We need a quick-change punch holder for press brakes. Customers with older machines still bolt every punch into the ram, and setters lose too much of the shift to it. The holder hangs in the ram's bolted jaw and takes a standard European punch underneath. Clamping must be by hand without tools, at 100 N or less when it's kept greased, about twenty times a day in oil mist and scale. There's no air or hydraulics on these machines. Plan on 2,000 a year.

The jaw takes a 13 mm tang, 30 mm deep. Its lip, on the operator's side, is 10 mm high and 2 mm deep, centred 9 mm above the ram's underside. Punch tangs are 13 ±0.1 mm thick and 30 mm high. They have an 8 x 3 mm groove facing the operator, its roof 12 mm above the shoulder. The bend line is 7 mm behind the tang's back face and must stay there. Punches are rated 1,000 kN/m, so the holder must be too, over the length it supports. Grip the tang with at least 1 kN. An unclamped punch, up to 8 kg per holder, must not fall. It should come out downward only on purpose, and pushing one segment in mustn't drop its neighbours.

Holders hang in a row, so each gets 225 mm of ram and must adjust by at least 0.6 mm in height to level the row. Don't use more than 115 mm of the machine's opening. When clamped, stay within 45 mm in front of the tang and 30 mm behind it, because bent flanges come up there. Keep it under 6.5 kg, since one person hangs it overhead. We're a milling, turning and grinding shop. Dedicated tooling only makes sense where one shape runs to ten thousand or more a year, and I don't want assembly to depend on adjusting by feel.

# The design

Heights are measured from the punch shoulder, depths from the tang's back face.

**1. What the holder has to carry**

- Bending: I choose a 150 mm supported length, so 1,000 kN/m gives 150 kN, acting 7 mm behind the tang.
- Clamping: at least 1 kN on any tang from 12.9 to 13.1 mm.
- Hanging: 8 kg, about 80 N, possibly on one short piece of the catch.

The bending force should not pass through the clamp. It goes from the ram through a wedge and a solid body into the punch shoulder.

**2. A straight load path with a stepped body**

The body's leg is 14 mm thick, so the bend line runs through its middle: 150 kN / (14 x 150 mm) = 71 N/mm². Above 33 mm the body thickens to 27 mm to house the screws and springs. The load is off centre there. Through the mounting bolt holes I get 54 N/mm² direct plus 75 from the offset, about 130. Hole edges can see three times that, close to what C45 yields at, so the body is 42CrMo4. The leg is induction-hardened to 48 HRC because punches are pushed against it all day.

The tang for the ram is a separate 13 mm plate in C45, held by two M10 bolts. In one piece with the body, the wedge's slope would end in an inside corner that a grinding wheel cannot finish. The joint also gives me a place to trap the clamp's pusher. The plate's groove is 11 mm high, which clears the 10 mm lip at every height setting, but only at nominal sizes; it must grow to 12 mm.

**3. Levelling the row**

Shims would mean taking the holder down for each trial. A wedge with a slope of 3 in 100 and 25 mm of travel gives 0.75 mm. Under load the slope pushes sideways with 150 kN x 0.03 = 4.5 kN, against 15 kN of friction at a coefficient of 0.1, so it stays put. The wedge is 175 mm long to cover the body over its whole travel. One M8 screw in a sloping slot holds it, and the slot's ends limit it.

**4. Closing the jaw in one swing**

A clamp plate rocks on three ball-headed bolts at 47 mm height. Its upper end is pushed outward at 68.5 mm, and its jaw presses the tang between 12 and 22 mm.

A screw with a handle is the obvious drive. For the 1.28 mm of lift needed here, a 1.5 mm pitch takes about 307°, and the handle stops in a different place for each tang. A cam lever does it in 100° and always folds flat. The cam has a 7.5 mm radius and 1.2 mm throw, and stops 6° past dead centre with its heel on the clamp plate, so the clamping force holds it shut.

**5. Grip that does not depend on fitting**

A rigid cam would turn a few tenths of tolerance into no grip or a jam. The cam therefore bears on a pusher backed by eight disc springs, nested in four pairs. A 13 mm tang pushes it back 0.5 mm of its 1.0 mm travel.

- Force: the pairs are then compressed (0.75 + 0.5) / 4 = 0.31 mm of their 0.7 mm cone, which gives 2.8 kN. It is 1.8 kN at preload and 3.8 kN at the stop.
- Grip: (2.8 kN x 21.5 mm − 0.35 kN x 7.5 mm) / 30 mm = 1.9 kN, the second term being the opening springs.
- Hand force: halfway through the compression, 2.3 kN x (1.2 sin 40° + 0.1 x 11.4) mm = 4.4 N m, or 63 N at 70 mm along the lever.

The preload screw is set three tenths of a turn past touching; the turn is counted, though the touching point is found by hand. A torque driver must find that point instead, at a low setting to be fixed by trial. The pivot bolts tighten on shoulders against the body, so the jaw needs no setting.

**6. Holding an unclamped punch**

A single sprung bar along the holder would be pushed back by each new segment and drop all the others. I split the catch into ten sections on a 15 mm pitch, each with its own spring. With the jaw open, each reaches 2.4 mm into the punch groove. A 30° bevel below lets the tang push it aside on the way up. For segments under 20 mm, which may share a section, the pitch must shrink to half the shortest one's width, so that a whole section always stays under it; smaller screws and springs have to be worked out, and the web behind the catch checked again with 8 kg on one narrow section.

For removal, a sheet-steel bar lies under the heads of the ten catch screws. Pressing its tab rocks it 15° and draws every section back 3.3 mm. The force is about 10 x 3 N x 12.5 / 14 = 27 N. The screws can move outward without the bar, so the sections still work one by one. Pressed with the jaw open, though, the tab also drops punches nobody is holding. Each section needs its own sunk tab instead of the shared bar, pressed with a loose strip as wide as the punch; the brief rules out tools only for clamping. Pressing them with one hand while the other holds a wide punch, and none by accident, has to be tried.

**7. How each piece is made**

- Body, mounting plate, wedge and clamp plate: milled from bar, then ground on the faces that set height and grip. Slots and pockets have round ends and the ground seats are open to the wheel.
- Lever: laser-cut from 10 mm plate, cam milled, hardened, bore ground. A 4 mm hole under the grip holds it for milling.
- Pusher and pivot bolts: turned. Each has its working faces on one axis, so they can be cut or ground in one holding.
- Catch sections: at 20,000 a year, the one shape that earns a press tool. They are sintered, which asks for identical sections with no undercut from nose to back.
- Release bar: laser-cut from 1.5 mm sheet with one bend.
- Opening and catch springs: coiled from wire.
- Bought: disc springs, cap and set screws, shoulder screws, washer, 6 mm pull dowel, bush and push-on PVC grip.

**8. Order of assembly**

1. Lay the body on its back. Stack the greased discs in its bore and stand the pusher over them.
2. Add the mounting plate, using the pivot bolts as locating pins, then stand the body up and tighten the mounting bolts from behind. Take the pivot bolts out and set the preload screw with thread lock.
3. Fit the wedge, washer and screw, then the opening springs.
4. On the bench, press the bush into the lever and push on the grip. Fit the release bar, catch screws, springs and sections to the clamp plate, then the lever, pin and pin screw.
5. Offer up the clamp plate and tighten the three pivot bolts on their shoulders. Lock the outer two from behind; the middle one relies on its torque.

**9. Check against the brief**

| Target | Verdict |
|---|---|
| 1,000 kN/m | Met by calculation; about 130 N/mm² in the body before hole-edge effects and 390 with them, against a yield of about 650 for 42CrMo4, quenched and tempered |
| Ram jaw, punch tang, bend line | Punch tang and bend line met at nominal sizes. Ram jaw not yet: the ram's lip has only 0.1 mm to spare at either end of the height range, less than the groove's tolerances, and at the lowest setting the plate fills the jaw's 30 mm depth. The groove must be 12 mm high and the plate 1 mm shorter |
| Grip at least 1 kN | Not shown: 1.9 kN at nominal sizes, but about 1.0 kN with the worst stroke, weak discs, seat friction and a 12.9 mm tang, which is pressed 35 mm below the pivots. The stroke's ±0.4 mm tolerance must be halved; to be measured |
| Hand force at most 100 N | Greased, 63 N at nominal sizes, but about 98 N with the longest stroke and strong discs, too close to call on an assumed friction; halving the stroke's tolerance brings it to about 85 N. Run dry it may reach 150 N |
| Twenty changes a day, oil mist and scale | Wear to be tested. Scale may jam the catch sections, which have 0.05 mm play above and below and 3 N springs; play and spring force have to be settled by trial in oil and scale |
| No falling punch, 8 kg | Met by calculation while the catch is clean; the 2 mm web behind the catch sees about 180 N/mm² if one section takes it all, and yields at about 650 |
| Neighbours stay up | Met for segments from 40 mm; to be tested from 20 mm, where one may be left hanging by its end; missed for shorter ones, which may share their sections |
| Removal only on purpose | Missed: the tab frees every segment in that holder, held or not |
| Height adjustment 0.6 mm | Met, 0.75 mm |
| Opening used, 115 mm | Met, 102.9 mm at the highest setting |
| 225 mm of ram | Met, 200 mm over wedge travel and lever |
| 45 mm in front, 30 mm behind | Met, 36 and 27 mm |
| 6.5 kg | Met, 5.5 kg |
| 2,000 a year, no setting by feel | Met, except that the preload screw's touching point is found by hand |

I accept three more weak spots. The clamp does not lift the punch onto its seat, so the first light stroke must do that. A punch slid in too low meets the blunt end of a catch section. The cam needs a dab of grease each month.

The model below still has the shared release bar and the 15 mm pitch, and the preload torque is not yet fixed. The first two hold up release, because either can drop a punch on someone's hands; the torque is needed by the first batch. The plate's groove and height, the stroke's tolerance and the catch's play in scale must also be settled before release.

design.py (build123d, millimetres) builds the pieces and their assembly, and ends with product, the parts list, where each made piece names the folder of its shop programs. Its other words: bodies: what moves as one, the first standing still; joins: how the copies of a body hold; joints: a tree, each at 0 in the pose drawn; holds_by: the pair that keeps a setting, or hand, or load; stops: copies that meet at the end of a range; followers: pushed along until they touch; springs: their two ends; order: each copy with the way it comes from, and how far; show: about six seconds of the product at work; stands: false if it is held, hung or bolted down; mounted: what a wall, door or bench holds; part_of: the larger machine; yearly: how many are made in a year; spec: the ratings, loads, sizes and flows of such a product; tolerances: datums, sizes and fits that matter, by piece.

FILE: design.py
"""Quick-clamp punch holder for a press brake, with a cam lever and a height wedge."""
from math import atan, cos, degrees, radians, sin, sqrt, tan

from build123d import *


# y = 0 is the face that the tang is pressed against, z = 0 the sole; the operator stands at +y.
LENGTH = 150
EDGE = 1  # chamfers
ROOT_R = 1
TANG, TANG_H = 13, 30  # Euro clamp: bend line 7 behind the tang's back face, safety groove 8 x 3 with its roof 12 above the shoulder

# Body and wedge
BODY_T, BODY_H = 27, 84
LEG_T, LEG_H = 14, 33
SLOPE = 3 / 100
SLOPE_ANGLE = degrees(atan(SLOPE))
WEDGE_TRAVEL = 25
WEDGE_L = LENGTH + WEDGE_TRAVEL
WEDGE_T, WEDGE_EDGE = 18.5, 1.5  # thickness at mid length, chamfer
WEDGE_HOLE_H = 8.5  # above the slope
WEDGE_THREAD = 8
MOUNT_X, MOUNT_Z = 43.5, 62
MOUNT_THREAD, MOUNT_HOLE, MOUNT_BORE, MOUNT_DEPTH, MOUNT_EDGE = 10, 11, 18, 12, 0.5
PIVOT_PITCH, PIVOT_Z, PIVOT_THREAD = 48, 47, 10
CAM_Z, PRELOAD_THREAD = 68.5, 20
SPRING_BORE, SPRING_DEPTH = 25.4, 13  # guides the disc springs

# Mounting plate: a Euro punch tang for the ram's bolted jaw, 30 high over the wedge at its lowest
PLATE_TOP = BODY_H + WEDGE_T - SLOPE * WEDGE_TRAVEL / 2 + TANG_H
GROOVE_Z, GROOVE_W, GROOVE_DEPTH = 111.5, 11, 2.5  # takes the lip of that jaw
SLOT_W, RECESS_W, RECESS_DEPTH = 9, 17, 6  # for the wedge screw
SLOT_SPAN = WEDGE_TRAVEL - (SLOT_W - WEDGE_THREAD)
LOCATING_HOLE = 12.3  # the pivot bolts' shanks locate the plate on the body
PUSHER_BORE, BORE_EDGE, COLLAR_BORE, COLLAR_DEPTH = 12, 0.6, 27.5, 4

# Clamp plate, drawn upright, as it stands on a tang
CLAMP_IN, CLAMP_OUT = 16, 31
CLAMP_FOOT, CLAMP_END_TOP, CLAMP_EDGE = 0.7, 64.5, 0.8
JAW_TOP, HOOK_Y, TAPER_Y = 22, 13.8, 25.3
TRACK_LOW, TRACK_HIGH, TRACK_BACK, TRACK_R = 3.5, 11.5, 22, 0.5
CLAMP_TOP, CREST_X, CREST_R = 82.5, 30, 12  # raised middle
CAM_SLOT_L, CAM_SLOT_W = 47, 10.5
PIN_Y, PIN_D, PIN_L, PIN_PULL = 22, 6, 24, 4  # a sliding dowel with a pulling thread
PIN_DRILL, PIN_DEPTH, PIN_REAMED = 5.8, 25, 24.3
PIN_SCREW_Z, PIN_SCREW, PIN_SCREW_L = 78, 4, 6  # holds the pin
BALL_Y, BALL_R = 28, 10.5  # centre and radius of the pivots' ball seats
PIVOT_HOLE, SEAT_BORE, SEAT_D = 13, 18, 16  # room for shank and head, and the rim of the 90 degree seat
SEAT_Y = BALL_Y - BALL_R * sqrt(2) + SEAT_D / 2
OPENER_X, OPENER_Z, OPENER_HOLE = 24, 39.5, 10.2  # opening springs below the pivots, which also hold the lever open
OPENER_D, OPENER_WIRE, OPENER_FREE = 9.5, 1.8, 24
OPENER_FLOORS = 4, 23.5  # y of the pockets in mounting plate and clamp plate
SHUT_TILT = 1.7  # without a tang the jaw shuts this much further
OPENER_L = round(OPENER_FLOORS[1] - OPENER_FLOORS[0] - (PIVOT_Z - OPENER_Z + OPENER_D / 2) * tan(radians(SHUT_TILT)), 1)

# Safety catch: sections sprung one by one, so that a punch pushed in leaves its neighbours hooked
CATCH_COUNT, CATCH_GAP = 10, 0.2
CATCH_PITCH = LENGTH / CATCH_COUNT
CATCH_NOSE, CATCH_BACK, CATCH_LAND, CATCH_PLAY = 9.5, 18, 1, 0.05
CATCH_BEVEL = 30  # lead-in from below
CATCH_END_L, CATCH_RAMP, CATCH_FACET, CATCH_END_LOW = 3, 1, 1.5, 5.5  # all ends alike: a ramp lifts a sliding punch, the blunt rest stops a low one
CATCH_Z, CATCH_THREAD, CATCH_HOLE = 8.5, 3, 4.3
NOTCH_Y, NOTCH_W = 15.5, 6  # for the spring
SHOULDER_D, SHOULDER_L, SHOULDER_THREAD_L, SHOULDER_NECK_L, SHOULDER_HEAD = 4, 10, 4, 1, (7, 1.3)  # low-head shoulder screws
CATCH_SPRING_D, CATCH_WIRE, CATCH_SPRING_FREE = 5, 0.35, 11  # round the shoulders
CATCH_SPRING_L = TRACK_BACK - NOTCH_Y

# Release bar: it lies sunk under the catch screws' heads, and draws them all back when its tab is pressed
BAR_T, BAR_L, BAR_LOW, BAR_TOP, BAR_R, BAR_LOW_R = 1.5, 143.5, 4, 17.5, 6.5, 2
BAR_Y = NOTCH_Y + SHOULDER_L - BAR_T
BAR_HOLE, BAR_HOLE_Z = 4.9, CATCH_Z + 0.2
TAB_W, TAB_L, TAB_ANGLE, TAB_BEND_R, TAB_R = 21, 16, 15, 1.5, 4
REBATE_L, REBATE_TOP, BAY_W, BAY_TOP = 145, 18.5, 23, 36.5

# Cam lever and grip, about the pin; cam, pusher, discs and ball seats run in MoS2 grease
LEVER_T, LEVER_BORE = 10, 8  # bushed
CAM_R, CAM_THROW, PAST_CENTRE, SWING = 7.5, 1.2, 6, 100
CAM_CENTRE = CAM_THROW * sin(radians(PAST_CENTRE)), -CAM_THROW * cos(radians(PAST_CENTRE))
ARM_ANGLE, ARM_OFFSET, ARM_W, ARM_L = 2, 16, 10, 96.5
ARM_WAY = Vector(-1, 0).rotate(Axis.Z, -ARM_ANGLE)
HEEL_X, TOE_X = (12, 32), (17, 30)  # flats that land on the clamp plate, shut and open
FLANK_ANGLE, FLANK_L, KNEE_R, LEVER_R = 25, 13, 6, 2
HOLDING_AT, HOLDING_D = 80, 4  # screws the lever down while its cam is milled
GRIP_WALL, GRIP_R, GRIP_START = 2.3, 4, 40
GRIP_TIGHT = 0.04  # a side; it is stretched on

# Pusher and its springs
PUSHER_D, COLLAR_D, COLLAR_T = 11.95, 27, 3
PUSHER_TRAVEL = COLLAR_DEPTH - COLLAR_T  # until the collar lands on the body; a 13 tang takes half of it
NOSE_L, PUSHER_EDGE, PUSHER_R = 9.8, 0.3, 0.5
DISC_OD, DISC_ID, DISC_T, DISC_CONE = 25, 12.2, 1.25, 0.7  # the stock size between DIN 2093 A 25 and B 25
PAIRS, PAIR_T = 4, 2 * DISC_T  # nested in pairs, the pairs stacked alternately
PRELOAD = 0.3 * 2.5  # the preload screw is set three tenths of a turn past touching
PACK_L = PAIRS * (PAIR_T + DISC_CONE) - PRELOAD
PACK_Y = PUSHER_TRAVEL - PACK_L  # its rear end, on the preload screw

# Pivot bolt, about the centre of its ball; its shoulder is tightened on the body and sets the jaw
BOLT_HEAD_D, BOLT_TOP, BOLT_SHANK, BOLT_EDGE = 17, 2.5, 12, 0.8
BOLT_THREAD_L, BOLT_NECK, BOLT_NECK_L = 16.5, 7.7, 3
BOLT_KEY, BOLT_SOCKET, BOLT_PILOT, BOLT_DRILLED = 8, 5.5, 7.9, 6.5
BOLT_TIP = -BALL_Y - BOLT_THREAD_L

PIVOTS = [(k * PIVOT_PITCH, PIVOT_Z) for k in (-1, 0, 1)]
MOUNTS = [(k * MOUNT_X, MOUNT_Z) for k in (-1, 1)]
OPENERS = [(k * OPENER_X, OPENER_Z) for k in (-1, 1)]
CATCHES = [((k + 0.5) * CATCH_PITCH - LENGTH / 2, CATCH_Z) for k in range(CATCH_COUNT)]
SLOT_Z = BODY_H + WEDGE_HOLE_H
BELOW = (Align.CENTER, Align.CENTER, Align.MAX)
ABOVE = (Align.CENTER, Align.CENTER, Align.MIN)


def rear(y, x=0, z=0):
    """A plane across the holder that faces away from the operator."""
    return Plane((x, y, z), x_dir=(1, 0, 0), z_dir=(0, -1, 0))


def front(y, x=0, z=0):
    """A plane across the holder that faces the operator."""
    return Plane((x, y, z), x_dir=(-1, 0, 0), z_dir=(0, 1, 0))


def turned(axis, angle):
    """A turn about an axis that lies along the holder."""
    return Pos(axis.position) * Rot(angle, 0, 0) * Pos(-axis.position)


def rims(part, axis):
    """The edges round the first and the last face along an axis."""
    faces = part.faces().filter_by(axis).sort_by(axis)
    return faces[0].outer_wire().edges() + faces[-1].outer_wire().edges()


def corner(sketch, *point):
    return sketch.vertices().sort_by_distance(point)[0]


def make_body():
    with BuildPart() as body:
        with BuildSketch(Plane.YZ) as section:
            Polygon((0, 0), (0, 2 * BODY_H), (-BODY_T, 2 * BODY_H), (-BODY_T, LEG_H), (-LEG_T, LEG_H), (-LEG_T, 0), align=None)
            fillet(corner(section, -LEG_T, LEG_H), ROOT_R)
        extrude(amount=LENGTH / 2, both=True)
        split(bisect_by=Plane((0, 0, BODY_H), z_dir=(-SLOPE, 0, 1)), keep=Keep.BOTTOM)
        chamfer(body.faces().sort_by(Axis.Z)[-1].edges().sort_by(SortBy.LENGTH)[-2:], EDGE)
        chamfer([e for e in rims(body, Axis.X) if e.center().Y < -0.1 and e.center().Z > 0.1], EDGE)
        with Locations(rear(-BODY_T)):
            with Locations(MOUNTS):
                CounterBoreHole(MOUNT_HOLE / 2, MOUNT_BORE / 2, MOUNT_DEPTH)
                Cone(MOUNT_BORE / 2, MOUNT_BORE / 2 + MOUNT_EDGE, MOUNT_EDGE, align=BELOW, mode=Mode.SUBTRACT)
            with Locations(PIVOTS):
                Hole(PIVOT_THREAD / 2)
            with Locations((0, CAM_Z)):
                Hole(PRELOAD_THREAD / 2)
        with Locations(front(0, z=CAM_Z)):
            Hole(SPRING_BORE / 2, SPRING_DEPTH)
    return body.part


def make_mounting_plate():
    with BuildPart() as plate:
        with BuildSketch(rear(TANG, z=LEG_H)) as outline:
            Rectangle(LENGTH, PLATE_TOP - LEG_H, align=(Align.CENTER, Align.MIN))
            chamfer(outline.vertices().group_by(Axis.Y)[-1], EDGE)
        extrude(amount=TANG)
        chamfer([e for e in rims(plate, Axis.Y) if e.center().Z > LEG_H + EDGE], EDGE)
        with BuildSketch(front(TANG, z=GROOVE_Z)):
            Rectangle(LENGTH, GROOVE_W)
        extrude(amount=-GROOVE_DEPTH, mode=Mode.SUBTRACT)
        for width, depth in (RECESS_W, RECESS_DEPTH), (SLOT_W, TANG):
            with BuildSketch(rear(TANG, z=SLOT_Z)):
                SlotCenterToCenter(SLOT_SPAN, width, rotation=SLOPE_ANGLE)
            extrude(amount=depth, mode=Mode.SUBTRACT)
        with Locations(rear(0)):
            with Locations(MOUNTS):
                Hole(MOUNT_THREAD / 2)
            with Locations(PIVOTS):
                Hole(LOCATING_HOLE / 2)
            with Locations((0, CAM_Z)):
                Hole(COLLAR_BORE / 2, COLLAR_DEPTH)
        with Locations(rear(COLLAR_DEPTH, z=CAM_Z)):
            CounterSinkHole(PUSHER_BORE / 2, PUSHER_BORE / 2 + BORE_EDGE, counter_sink_angle=90)
        with Locations(front(TANG)), Locations(OPENERS):
            Cylinder(OPENER_HOLE / 2, TANG - OPENER_FLOORS[0], align=BELOW, mode=Mode.SUBTRACT)
    return plate.part


def make_wedge():
    half = WEDGE_L / 2
    with BuildPart() as wedge:
        with BuildSketch(rear(0)) as outline:
            Polygon((-half, -half * SLOPE), (half, half * SLOPE), (half, WEDGE_T), (-half, WEDGE_T), align=None)
            chamfer(outline.vertices(), WEDGE_EDGE)
        extrude(amount=BODY_T)
        chamfer(rims(wedge, Axis.Y), WEDGE_EDGE)
        with Locations(rear(-BODY_T, z=WEDGE_HOLE_H)):
            Hole(WEDGE_THREAD / 2)
    return wedge.part


def clamp_section():
    with BuildSketch() as section:
        Polygon((HOOK_Y, CLAMP_FOOT), (TAPER_Y, CLAMP_FOOT), (CLAMP_OUT, JAW_TOP), (CLAMP_OUT, CLAMP_TOP), (CLAMP_IN, CLAMP_TOP),
                (CLAMP_IN, JAW_TOP), (TANG, JAW_TOP), (TANG, TRACK_HIGH), (HOOK_Y, TRACK_LOW), align=None)
        fillet(corner(section, CLAMP_IN, JAW_TOP), ROOT_R)
    return section.sketch


def clamp_outline():
    foot_x = CREST_X + CLAMP_TOP - CLAMP_END_TOP  # the crest's flanks fall at 45 degrees
    with BuildSketch() as outline:
        Polygon((0, CLAMP_FOOT), (LENGTH / 2, CLAMP_FOOT), (LENGTH / 2, CLAMP_END_TOP), (foot_x, CLAMP_END_TOP),
                (CREST_X, CLAMP_TOP), (0, CLAMP_TOP), align=None)
        fillet([corner(outline, foot_x, CLAMP_END_TOP), corner(outline, CREST_X, CLAMP_TOP)], CREST_R)
        chamfer(corner(outline, LENGTH / 2, CLAMP_END_TOP), CLAMP_EDGE)
        mirror(about=Plane.YZ)
    return outline.sketch


def rebate_outline():
    with BuildSketch() as outline:
        Polygon((0, 0), (REBATE_L / 2, 0), (REBATE_L / 2, REBATE_TOP), (BAY_W / 2, REBATE_TOP), (BAY_W / 2, BAY_TOP), (0, BAY_TOP), align=None)
        fillet([corner(outline, REBATE_L / 2, REBATE_TOP), corner(outline, BAY_W / 2, BAY_TOP)], BAR_R)
        fillet(corner(outline, BAY_W / 2, REBATE_TOP), ROOT_R)
        mirror(about=Plane.YZ)
    return outline.sketch


def make_clamp_plate():
    section, outline, rebate = clamp_section(), clamp_outline(), rebate_outline()
    with BuildPart() as clamp:
        with BuildSketch(Plane.YZ):
            add(section)
        extrude(amount=LENGTH / 2, both=True)
        chamfer(rims(clamp, Axis.X), CLAMP_EDGE)
        with BuildSketch(rear(CLAMP_OUT)):
            add(outline)
        extrude(amount=CLAMP_OUT, mode=Mode.INTERSECT)
        with BuildSketch(Plane.YZ), Locations((0, TRACK_LOW)):
            RectangleRounded(TRACK_BACK, TRACK_HIGH - TRACK_LOW, TRACK_R, align=Align.MIN)
        extrude(amount=LENGTH / 2, both=True, mode=Mode.SUBTRACT)
        with BuildSketch(rear(CLAMP_OUT, z=CAM_Z)):
            SlotOverall(CAM_SLOT_L, CAM_SLOT_W)
        extrude(amount=CLAMP_OUT, mode=Mode.SUBTRACT)
        with Locations((0, PIN_Y, CLAMP_TOP)):
            Cylinder(PIN_D / 2, PIN_REAMED, align=BELOW, mode=Mode.SUBTRACT)
            Cylinder(PIN_DRILL / 2, PIN_DEPTH, align=BELOW, mode=Mode.SUBTRACT)
        with Locations(front(SEAT_Y)), Locations(PIVOTS):
            Cylinder(SEAT_BORE / 2, CLAMP_OUT, align=ABOVE, mode=Mode.SUBTRACT)
            CounterSinkHole(PIVOT_HOLE / 2, SEAT_D / 2, counter_sink_angle=90)
        with Locations(front(PIN_Y, z=PIN_SCREW_Z)):
            Cylinder(PIN_SCREW / 2, CLAMP_OUT, align=ABOVE, mode=Mode.SUBTRACT)
        with BuildSketch(rear(CLAMP_OUT)):
            add(rebate)
        extrude(amount=CLAMP_OUT - BAR_Y, mode=Mode.SUBTRACT)
        with Locations(front(BAR_Y)), Locations(CATCHES):
            Hole(CATCH_HOLE / 2)
        with Locations(rear(OPENER_FLOORS[1])), Locations(OPENERS):
            Cylinder(OPENER_HOLE / 2, TANG, align=ABOVE, mode=Mode.SUBTRACT)
    return clamp.part


def catch_outline(stock=0):
    """A section of the catch as the tang sees it; its middle rests on the hook."""
    end, low, top = (CATCH_PITCH - CATCH_GAP) / 2, TRACK_LOW + CATCH_PLAY - stock, TRACK_HIGH - CATCH_PLAY + stock
    foot, ramp = end - CATCH_END_L, CATCH_RAMP + stock
    with BuildSketch() as outline:
        Polygon((0, low), (foot, low), (foot, CATCH_END_LOW), (end, CATCH_END_LOW), (end, top - ramp),
                (end - CATCH_END_L * ramp / CATCH_RAMP, top), (0, top), align=None)
        fillet(corner(outline, foot, CATCH_END_LOW), ROOT_R)
        mirror(about=Plane.YZ)
    return outline.sketch


def make_catch(stock=0, hole=CATCH_THREAD):
    outline, bevel = catch_outline(stock), radians(CATCH_BEVEL)
    with BuildPart() as catch:
        with BuildSketch(rear(CATCH_BACK)):
            add(outline)
        extrude(amount=CATCH_BACK - CATCH_NOSE)
        split(bisect_by=Plane((0, CATCH_NOSE, TRACK_HIGH - CATCH_LAND), z_dir=(0, cos(bevel), sin(bevel))))
        for side in -1, 1:
            split(bisect_by=Plane((side * (CATCH_PITCH - CATCH_GAP) / 2, CATCH_NOSE + CATCH_FACET, 0), z_dir=(-side * CATCH_FACET, CATCH_END_L, 0)))
        with BuildSketch(), Locations((0, NOTCH_Y)):
            RectangleRounded(NOTCH_W, CATCH_BACK, TRACK_R, align=(Align.CENTER, Align.MIN))
        extrude(amount=JAW_TOP, mode=Mode.SUBTRACT)
        with Locations(front(NOTCH_Y, z=CATCH_Z)):
            Hole(hole / 2)
    return catch.part


def bar_outline(tab):
    """The release bar from the front, with a tab of that length."""
    with BuildSketch() as outline:
        Polygon((0, BAR_LOW), (BAR_L / 2, BAR_LOW), (BAR_L / 2, BAR_TOP), (0, BAR_TOP), align=None)
        fillet(corner(outline, BAR_L / 2, BAR_TOP), BAR_R)
        fillet(corner(outline, BAR_L / 2, BAR_LOW), BAR_LOW_R)
        mirror(about=Plane.YZ)
        if tab:
            with Locations((0, BAR_TOP)):
                Rectangle(TAB_W, tab, align=(Align.CENTER, Align.MIN))
            fillet(outline.vertices().group_by(Axis.Y)[-1], TAB_R)
        with Locations([(x, BAR_HOLE_Z) for x, _ in CATCHES]):
            Circle(BAR_HOLE / 2, mode=Mode.SUBTRACT)
    return outline.sketch


BAR_AXIS = Axis((0, BAR_Y + BAR_T + TAB_BEND_R, BAR_TOP), (1, 0, 0))  # it rocks on the tab's bend


def make_release_bar():
    outline = bar_outline(0)
    with BuildPart() as bar:
        with BuildSketch(front(BAR_Y)):
            add(outline)
        extrude(amount=BAR_T)
        with BuildSketch(Plane.XY.offset(BAR_TOP)), Locations((0, BAR_Y + BAR_T / 2)):
            Rectangle(TAB_W, BAR_T)
        revolve(axis=-BAR_AXIS, revolution_arc=TAB_ANGLE)
        with BuildSketch(Plane(turned(BAR_AXIS, -TAB_ANGLE) * front(BAR_Y, z=BAR_TOP).location)) as tab:
            Rectangle(TAB_W, TAB_L, align=(Align.CENTER, Align.MIN))
            fillet(tab.vertices().group_by(Axis.Y)[-1], TAB_R)
        extrude(amount=BAR_T)
    return bar.part


def on_arm(along, across):
    """A point of the lever's arm, measured along it from the pin and across it from its middle."""
    return Vector(-along, ARM_OFFSET + across).rotate(Axis.Z, -ARM_ANGLE)


def lever_outline():
    land = CLAMP_OUT - PIN_Y
    rim = Vector(CAM_R, 0).rotate(Axis.Z, FLANK_ANGLE)
    flank, neck = Vector(CAM_CENTRE) + rim, Vector(CAM_CENTRE) - rim
    knee = flank + Vector(0, FLANK_L).rotate(Axis.Z, FLANK_ANGLE)
    toe = [Vector(x, land).rotate(Axis.Z, SWING) for x in TOE_X]
    root = HEEL_X[1] + 2 * LEVER_R
    arm = [on_arm(root, ARM_W / 2), on_arm(ARM_L, ARM_W / 2), on_arm(ARM_L, -ARM_W / 2), on_arm(root, -ARM_W / 2)]
    heel = [Vector(-x, land) for x in HEEL_X[::-1]]
    with BuildSketch() as outline:
        with BuildLine():
            Polyline(flank, knee, *toe, *arm, *heel, neck)
            ThreePointArc(neck, Vector(CAM_CENTRE) + Vector(0, -CAM_R), flank)
        make_face()
        fillet(corner(outline, *knee), KNEE_R)
        fillet([corner(outline, *p) for p in toe + arm + heel], LEVER_R)
    return outline.sketch


def make_lever():
    outline = lever_outline()
    with BuildPart() as lever:
        extrude(outline, amount=LEVER_T / 2, both=True)
        Hole(LEVER_BORE / 2)
        with Locations(on_arm(HOLDING_AT, 0)):
            Hole(HOLDING_D / 2)
    return lever.part


GRIP_AT = Location(Plane(on_arm(GRIP_START, 0), x_dir=ARM_WAY, z_dir=(0, 0, 1)))


def make_grip():
    with BuildPart() as grip:
        Box(ARM_L + GRIP_WALL - GRIP_START, ARM_W + 2 * GRIP_WALL, LEVER_T + 2 * GRIP_WALL, align=(Align.MIN, Align.CENTER, Align.CENTER))
        fillet([e for e in grip.edges() if e.center().X > GRIP_R], GRIP_R)
        with BuildSketch():
            add(GRIP_AT.inverse() * lever_outline())
            offset(amount=-GRIP_TIGHT)
        extrude(amount=LEVER_T / 2 - GRIP_TIGHT, both=True, mode=Mode.SUBTRACT)
    return grip.part


def make_pusher():
    with BuildPart() as pusher:
        Cylinder(PUSHER_D / 2, NOSE_L, align=ABOVE)
        Cylinder(COLLAR_D / 2, COLLAR_T, align=BELOW)
        chamfer(pusher.edges().sort_by(Axis.Z)[-1], PUSHER_EDGE)
        fillet([face.inner_wires()[0].edge() for face in pusher.faces() if face.inner_wires()], PUSHER_R)
    return pusher.part


def make_pivot_bolt():
    with BuildPart() as bolt:
        Sphere(BALL_R)
        Cylinder(BOLT_HEAD_D / 2, 2 * BALL_R, mode=Mode.INTERSECT)
        split(bisect_by=Plane.XY.offset(BOLT_TOP), keep=Keep.BOTTOM)
        Cylinder(BOLT_SHANK / 2, BALL_Y, align=BELOW)
        with Locations((0, 0, BOLT_TIP)):
            Cylinder(BOLT_NECK / 2, BOLT_THREAD_L, align=ABOVE)
            Cylinder(PIVOT_THREAD / 2, BOLT_THREAD_L - BOLT_NECK_L, align=ABOVE)
        chamfer(rims(bolt, Axis.Z), BOLT_EDGE)
        with BuildSketch(Plane.XY.offset(BOLT_TOP)):
            RegularPolygon(BOLT_KEY / 2, 6, major_radius=False)
        extrude(amount=-BOLT_SOCKET, mode=Mode.SUBTRACT)
        with Locations((0, 0, BOLT_TOP)):
            Hole(BOLT_PILOT / 2, BOLT_DRILLED)
    return bolt.part


def make_ring(outer, inner, length):
    """A washer, or the room that a coil spring takes."""
    with BuildPart() as ring:
        Cylinder(outer / 2, length, align=ABOVE)
        Hole(inner / 2)
    return ring.part


def make_bush():
    return make_ring(LEVER_BORE, PIN_D, LEVER_T)


def make_opening_spring():
    return make_ring(OPENER_D, OPENER_D - 2 * OPENER_WIRE, OPENER_L)


def make_catch_spring():
    return make_ring(CATCH_SPRING_D, CATCH_SPRING_D - 2 * CATCH_WIRE, CATCH_SPRING_L)


def make_disc_pack():
    """Pairs of discs drawn at their preload; each bears on the next, and the two at the ends with their inner edges."""
    high = PACK_L / PAIRS
    with BuildPart() as pack:
        with BuildSketch(Plane.XZ):
            for k in range(PAIRS):
                low, raised = k * high, (k + 1) * high - PAIR_T
                bore, out = (raised, low) if k % 2 else (low, raised)
                Polygon((DISC_ID / 2, bore), (DISC_OD / 2, out), (DISC_OD / 2, out + PAIR_T + 0.01), (DISC_ID / 2, bore + PAIR_T + 0.01), align=None)
        revolve(axis=Axis.Z)
    return pack.part


def make_cap_screw(d, length, head, key):  # ISO 4762
    with BuildPart() as screw:
        Cylinder(head / 2, d, align=ABOVE)
        Cylinder(d / 2, length, align=BELOW)
        chamfer(rims(screw, Axis.Z), 0.08 * d)
        with BuildSketch(Plane.XY.offset(d)):
            RegularPolygon(key / 2, 6, major_radius=False, rotation=30)
        extrude(amount=-0.55 * d, mode=Mode.SUBTRACT)
    return screw.part


def make_set_screw(d, length):  # ISO 4026
    with BuildPart() as screw:
        Cylinder(d / 2, length, align=BELOW)
        chamfer(rims(screw, Axis.Z), 0.08 * d)
        with BuildSketch():
            RegularPolygon(d / 4, 6, major_radius=False, rotation=30)
        extrude(amount=-0.4 * length, mode=Mode.SUBTRACT)
    return screw.part


def make_shoulder_screw():
    with BuildPart() as screw:
        Cylinder(1.1, SHOULDER_NECK_L, align=BELOW)
        with Locations((0, 0, -SHOULDER_NECK_L)):
            Cylinder(CATCH_THREAD / 2, SHOULDER_THREAD_L - SHOULDER_NECK_L, align=BELOW)
        Cylinder(SHOULDER_D / 2, SHOULDER_L, align=ABOVE)
        with Locations((0, 0, SHOULDER_L)):
            Cylinder(SHOULDER_HEAD[0] / 2, SHOULDER_HEAD[1], align=ABOVE)
        chamfer(rims(screw, Axis.Z), 0.3)
        with BuildSketch(screw.faces().sort_by(Axis.Z)[-1]):
            RegularPolygon(1, 6, major_radius=False)
        extrude(amount=-1.5, mode=Mode.SUBTRACT)
    return screw.part


def make_cam_pin():
    with BuildPart() as pin:
        Cylinder(PIN_D / 2, PIN_L, align=BELOW)
        chamfer(rims(pin, Axis.Z), 0.4)
        Hole(PIN_PULL / 2, 1.5 * PIN_PULL)
    return pin.part


ROCK = turned(Axis((0, BALL_Y, PIVOT_Z), (1, 0, 0)), -SHUT_TILT)
LEVER_AT = ROCK * Pos(0, PIN_Y, CAM_Z)
WEDGE_X = -11.5
WEDGE_Z = BODY_H + WEDGE_X * SLOPE
PRELOAD_L, LOCK_L, WASHER_T = 16, 10, 1.6

if __name__ == "__main__":
    assembly = Compound(children=[
        Location() * make_body(),  # Body-1
        Location() * make_mounting_plate(),  # Mounting plate-1
        *[Location(rear(MOUNT_DEPTH - BODY_T, *at)) * make_cap_screw(MOUNT_THREAD, 25, 16, 8) for at in MOUNTS],  # Mounting bolt
        Pos(WEDGE_X, 0, WEDGE_Z) * make_wedge(),  # Wedge-1
        Location(front(TANG - RECESS_DEPTH, WEDGE_X, WEDGE_Z + WEDGE_HOLE_H)) * make_ring(16, 8.4, WASHER_T),  # Wedge washer-1
        Location(front(TANG - RECESS_DEPTH + WASHER_T, WEDGE_X, WEDGE_Z + WEDGE_HOLE_H)) * make_cap_screw(WEDGE_THREAD, 25, 13, 6),  # Wedge screw-1
        Location(front(COLLAR_DEPTH, 0, CAM_Z)) * make_pusher(),  # Pusher-1
        Location(front(PACK_Y, 0, CAM_Z)) * make_disc_pack(),  # Disc spring pack-1
        Location(rear(PACK_Y - PRELOAD_L, 0, CAM_Z)) * make_set_screw(PRELOAD_THREAD, PRELOAD_L),  # Preload screw, thread lock-1
        ROCK * make_clamp_plate(),  # Clamp plate-1
        *[Location(front(BALL_Y, *at)) * make_pivot_bolt() for at in PIVOTS],  # Pivot bolt
        *[Location(rear(-BOLT_THREAD_L - LOCK_L, *at)) * make_set_screw(PIVOT_THREAD, LOCK_L) for at in PIVOTS[::2]],  # Lock screw
        *[Location(front(OPENER_FLOORS[0], *at)) * make_opening_spring() for at in OPENERS],  # Opening spring
        LEVER_AT * make_lever(),  # Lever-1
        LEVER_AT * GRIP_AT * make_grip(),  # Grip-1
        LEVER_AT * Pos(0, 0, -LEVER_T / 2) * make_bush(),  # Bush-1
        ROCK * Pos(0, PIN_Y, CLAMP_TOP) * make_cam_pin(),  # Cam pin-1
        ROCK * Location(front(PIN_Y + PIN_D / 2 + PIN_SCREW_L, 0, PIN_SCREW_Z)) * make_set_screw(PIN_SCREW, PIN_SCREW_L),  # Pin screw-1
        *[ROCK * Pos(x, 0, 0) * make_catch() for x, _ in CATCHES],  # Catch
        *[ROCK * Location(front(NOTCH_Y, *at)) * make_shoulder_screw() for at in CATCHES],  # Catch screw, thread lock
        *[ROCK * Location(front(NOTCH_Y, *at)) * make_catch_spring() for at in CATCHES],  # Catch spring
        ROCK * make_release_bar(),  # Release bar-1
    ])


def rocked(*point):
    return list((ROCK * Pos(point)).position)


def copies(name, count):
    return [f"{name}-{k + 1}" for k in range(count)]


def put(names, way, travel):
    return {"put": names, "from": way, "travel": travel}


BLACK = "blackened steel"
BACK, FORE = [0, -1, 0], [0, 1, 0]
JAW_OUT = [0, cos(radians(SHUT_TILT)), -sin(radians(SHUT_TILT))]
JAW_IN = [-v for v in JAW_OUT]
JAW_UP = [0, sin(radians(SHUT_TILT)), cos(radians(SHUT_TILT))]
CATCH_TRAVEL = TRACK_BACK - TRACK_R - CATCH_BACK  # flush with the jaw, clear of the track's corners
WEDGE_ENDS = [-WEDGE_TRAVEL / 2 - WEDGE_X, WEDGE_TRAVEL / 2 - WEDGE_X]
SECTIONS = [(f"catch {k}", f"Catch-{k}", f"Catch screw, thread lock-{k}", f"Catch spring-{k}", x) for k, (x, _) in enumerate(CATCHES, 1)]

product = {
    "name": "Quick-clamp punch holder",
    "yearly": 2000,
    "part_of": "press brake",
    "stands": False,
    "mounted": ["Mounting plate-1", "Wedge-1"],  # the ram's jaw grips the plate; on the wedge the ram only bears
    "pieces": {
        "Body": {"folder": "body", "material": "alloy steel 42CrMo4", "finish": BLACK},
        "Mounting plate": {"folder": "mounting_plate", "material": "steel C45", "finish": BLACK},
        "Wedge": {"folder": "wedge", "material": "alloy steel 42CrMo4", "finish": "ground steel"},
        "Clamp plate": {"folder": "clamp_plate", "material": "alloy steel 42CrMo4", "finish": BLACK},
        "Catch": {"folder": "catch", "material": "sintered steel", "finish": "steel"},
        "Release bar": {"folder": "release_bar", "material": "steel DC01", "finish": "#d8161c paint"},
        "Lever": {"folder": "lever", "material": "alloy steel 42CrMo4", "finish": BLACK},
        "Pusher": {"folder": "pusher", "material": "bearing steel 100Cr6", "finish": "ground steel"},
        "Pivot bolt": {"folder": "pivot_bolt", "material": "alloy steel 42CrMo4", "finish": BLACK,
                       "threads": [{"male": True, "d": PIVOT_THREAD, "pitch": 1.5, "from": [0, 0, BOLT_TIP], "to": [0, 0, -BALL_Y - BOLT_NECK_L]}]},
        "Opening spring": {"folder": "opening_spring", "material": "spring steel", "finish": "steel"},
        "Catch spring": {"folder": "catch_spring", "material": "spring steel", "finish": "steel"},
        "Mounting bolt": {"bought": "ISO4762 M10x25", "finish": BLACK},
        "Wedge screw": {"bought": "ISO4762 M8x25", "finish": BLACK},
        "Wedge washer": {"bought": "ISO7089 M8", "finish": BLACK},
        "Preload screw, thread lock": {"bought": "ISO4026 M20x16", "finish": BLACK},
        "Lock screw": {"bought": "ISO4026 M10x10", "finish": BLACK},
        "Catch screw, thread lock": {"bought": "low-head shoulder screw 4 x 10, M3 x 4", "material": "alloy steel", "finish": BLACK, "grams": 1.5,
                                     "threads": [{"male": True, "d": CATCH_THREAD, "pitch": 0.5,
                                                  "from": [0, 0, -SHOULDER_NECK_L], "to": [0, 0, -SHOULDER_THREAD_L]}]},
        "Cam pin": {"bought": "hardened pull dowel 6 h7 x 24, M4 pulling thread", "material": "hardened steel, 60 HRC", "finish": "ground steel", "grams": 4.8},
        "Pin screw": {"bought": "ISO4026 M4x6", "finish": BLACK},
        "Bush": {"bought": "wrapped composite bush 6 x 8 x 10", "material": "mild steel strip with sintered bronze and PTFE lining",
                 "finish": "tin-plated steel", "grams": 1.65},
        "Grip": {"bought": "push-on grip for 10 x 10 bar, dip-moulded PVC", "material": "PVC", "finish": "#d8161c plastic", "grams": 7.5},
        "Disc spring pack": {"bought": "disc spring stack DIN 2093, 25 x 12.2 x 1.25, 1.95 high, 4 groups of 2, 4430 N", "material": "spring steel 51CrV4",
                             "finish": "phosphated, dark grey", "grams": 29.4},
    },
    "bodies": {
        "frame": ["Body-1", "Mounting plate-1"],
        "wedge": ["Wedge-1", "Wedge washer-1", "Wedge screw-1"],
        "pusher": ["Pusher-1"],
        "jaw": ["Clamp plate-1", "Cam pin-1", "Pin screw-1"],
        "lever": ["Lever-1", "Grip-1", "Bush-1"],
        "release": ["Release bar-1"],
        **{name: [catch, screw] for name, catch, screw, *_ in SECTIONS},
    },
    "joins": [["Bush-1", "Lever-1", "press"], ["Grip-1", "Lever-1", "press"]],
    "joints": [
        # The wedge slides only while its screw is eased
        {"name": "wedge", "type": "slide", "on": "frame", "moves": "wedge", "at": [WEDGE_X, 0, WEDGE_Z], "axis": [1, 0, SLOPE],
         "range": WEDGE_ENDS, "holds_by": ["Wedge washer-1", "Mounting plate-1"]},
        {"name": "pusher", "type": "slide", "on": "frame", "moves": "pusher", "at": [0, TANG, CAM_Z], "axis": BACK, "range": [0, PUSHER_TRAVEL]},
        {"name": "jaw", "type": "hinge", "on": "frame", "moves": "jaw", "at": [0, BALL_Y, PIVOT_Z], "axis": [1, 0, 0], "range": [-0.1, 3.5]},
        {"name": "lever", "type": "hinge", "on": "jaw", "moves": "lever", "at": rocked(0, PIN_Y, CAM_Z), "axis": [-v for v in JAW_UP],
         "range": [0, SWING], "holds_by": ["Lever-1", "Pusher-1"]},
        {"name": "release", "type": "hinge", "on": "jaw", "moves": "release", "at": rocked(*BAR_AXIS.position), "axis": [1, 0, 0], "range": [0, TAB_ANGLE]},
        *[{"name": name, "type": "slide", "on": "jaw", "moves": name, "at": rocked(x, CATCH_BACK, CATCH_Z), "axis": JAW_OUT, "range": [0, CATCH_TRAVEL]}
          for name, *_, x in SECTIONS],
    ],
    "stops": [
        *[{"joint": "wedge", "at": end, "between": ["Wedge screw-1", "Mounting plate-1"]} for end in WEDGE_ENDS],
        {"joint": "pusher", "at": 0, "between": ["Pusher-1", "Mounting plate-1"]},
        {"joint": "pusher", "at": PUSHER_TRAVEL, "between": ["Pusher-1", "Body-1"]},
        {"joint": "lever", "at": 0, "between": ["Lever-1", "Clamp plate-1"]},
        {"joint": "lever", "at": SWING, "between": ["Lever-1", "Clamp plate-1"]},
        *[{"joint": "release", "at": end, "between": ["Release bar-1", "Clamp plate-1"]} for end in (0, TAB_ANGLE)],
    ],
    "followers": [{"joint": "jaw", "between": ["Lever-1", "Pusher-1"], "toward": 1},
                  *[{"joint": name, "between": [screw, "Release bar-1"], "toward": -1} for name, _, screw, *_ in SECTIONS]],
    "springs": [
        {"copy": "Disc spring pack-1", "from": ["frame", [0, PACK_Y, CAM_Z]], "to": ["pusher", [0, PUSHER_TRAVEL, CAM_Z]]},
        *[{"copy": name, "from": ["frame", [x, OPENER_FLOORS[0], z]], "to": ["jaw", [x, OPENER_FLOORS[0] + OPENER_L, z]]}
          for name, (x, z) in zip(copies("Opening spring", 2), OPENERS)],
        *[{"copy": spring, "from": [name, rocked(x, NOTCH_Y, CATCH_Z)], "to": ["jaw", rocked(x, TRACK_BACK, CATCH_Z)]} for name, *_, spring, x in SECTIONS],
    ],
    "order": [
        {"put": ["Body-1"]},
        put(["Disc spring pack-1"], FORE, 20),
        put(["Pusher-1"], FORE, 10),
        put(["Mounting plate-1"], FORE, 20),
        put(copies("Mounting bolt", 2), BACK, 40),
        put(["Preload screw, thread lock-1"], BACK, 20),
        put(["Wedge-1"], BACK, 30),
        put(["Wedge washer-1"], FORE, 10),
        put(["Wedge screw-1"], FORE, 35),
        put(copies("Opening spring", 2), FORE, 15),
        {"group": "handle", "steps": [{"put": ["Lever-1"]}, put(["Bush-1"], JAW_UP, 15), put(["Grip-1"], list(ARM_WAY.rotate(Axis.X, -SHUT_TILT)), 60)]},
        {"group": "clamp", "steps": [
            {"put": ["Clamp plate-1"]},
            put(["Release bar-1"], JAW_OUT, 15),
            put(copies("Catch screw, thread lock", CATCH_COUNT), JAW_OUT, 25),
            put(copies("Catch spring", CATCH_COUNT), JAW_IN, 15),
            *[put([name], JAW_IN, 15) for name in copies("Catch", CATCH_COUNT)],
            put(["@handle"], JAW_OUT, 25),
            put(["Cam pin-1"], JAW_UP, 30),
            put(["Pin screw-1"], JAW_OUT, 10)]},
        put(["@clamp"], FORE, 30),
        put(copies("Pivot bolt", 3), FORE, 50),
        put(copies("Lock screw", 2), BACK, 15),
    ],
    "show": [
        {"move": {"lever": SWING}, "seconds": 1.5},
        {"move": {"release": TAB_ANGLE}, "seconds": 0.5},
        {"move": {"release": 0}, "seconds": 0.3},
        {"move": {"lever": 0}, "seconds": 1.5},
        {"move": {"wedge": WEDGE_ENDS[1]}, "seconds": 1.1},
        {"move": {"wedge": 0}, "seconds": 1.1},
    ],
    "tolerances": {
        "Body": {"general": "ISO 2768-mK", "datums": [[0, 0, LEG_H / 2], [0, -LEG_T / 2, 0], [LENGTH / 2, -LEG_T / 2, LEG_H]],
                 "features": [{"at": [0, -BODY_T / 2, BODY_H], "place": 0.01}]},
        "Wedge": {"general": "ISO 2768-mK", "datums": [[0, -BODY_T / 2, 0], [WEDGE_L / 4, 0, WEDGE_T / 2], [WEDGE_L / 2, -BODY_T / 2, WEDGE_T / 2]],
                  "features": [{"at": [0, -BODY_T / 2, WEDGE_T], "place": 0.01}]},
        # The rest keep the pusher's stroke on a tang within 0.4 of its 0.5, without adjusting
        "Mounting plate": {"general": "ISO 2768-mK", "datums": [[0, 0, GROOVE_Z]], "features": [{"at": [COLLAR_D / 3, COLLAR_DEPTH, CAM_Z], "place": 0.03}]},
        "Pusher": {"general": "ISO 2768-mK", "datums": [[COLLAR_D / 3, 0, 0]], "features": [{"at": [0, 0, NOSE_L], "place": 0.02}]},
        "Lever": {"general": "ISO 2768-mK", "datums": [[0, LEVER_BORE, LEVER_T / 2], [LEVER_BORE / 2, 0, 0]],
                  "features": [{"at": [CAM_CENTRE[0], CAM_CENTRE[1] - CAM_R, 0], "size": [-0.06, 0.06], "position": 0.1}]},
        "Clamp plate": {"general": "ISO 2768-mK", "datums": [[0, TANG, JAW_TOP - 5]],
                        "features": [{"at": [0, PIN_Y, PIN_SCREW_Z + 3], "size": "H9", "position": 0.06},
                                     *[{"at": [x, SEAT_Y, z + (SEAT_D + SEAT_BORE) / 4], "place": 0.03} for x, z in PIVOTS]]},
        "Pivot bolt": {"general": "ISO 2768-fH", "datums": [[PIVOT_THREAD / 2, 0, -BALL_Y]], "features": [{"at": [BOLT_KEY * 0.8, 0, BOLT_TOP], "place": 0.03}]},
    },
    "spec": {
        "mates": [["Body-1", "Euro clamp"], ["Mounting plate-1", "Euro punch"]],
        # The jaw's travel when empty, half of it on a 13 tang; N mm on that tang, before the seats' friction
        "work": [{"drive": "lever", "by": "hand", "out": "jaw", "travel": 3.4, "newtons": 56400}],
        "size": [WEDGE_L, None, PLATE_TOP],
        "grams": 5500,
        "loads": [{"on": "Body-1", "newtons": 150000, "way": [0, 0, 1], "at": [0, -LEG_T / 2, 0]},  # 1,000 kN/m
                  {"on": "Catch-1", "newtons": 100, "way": [0, 0, -1]},  # a released punch
                  {"joint": "lever", "newtons": 150}],
    },
}
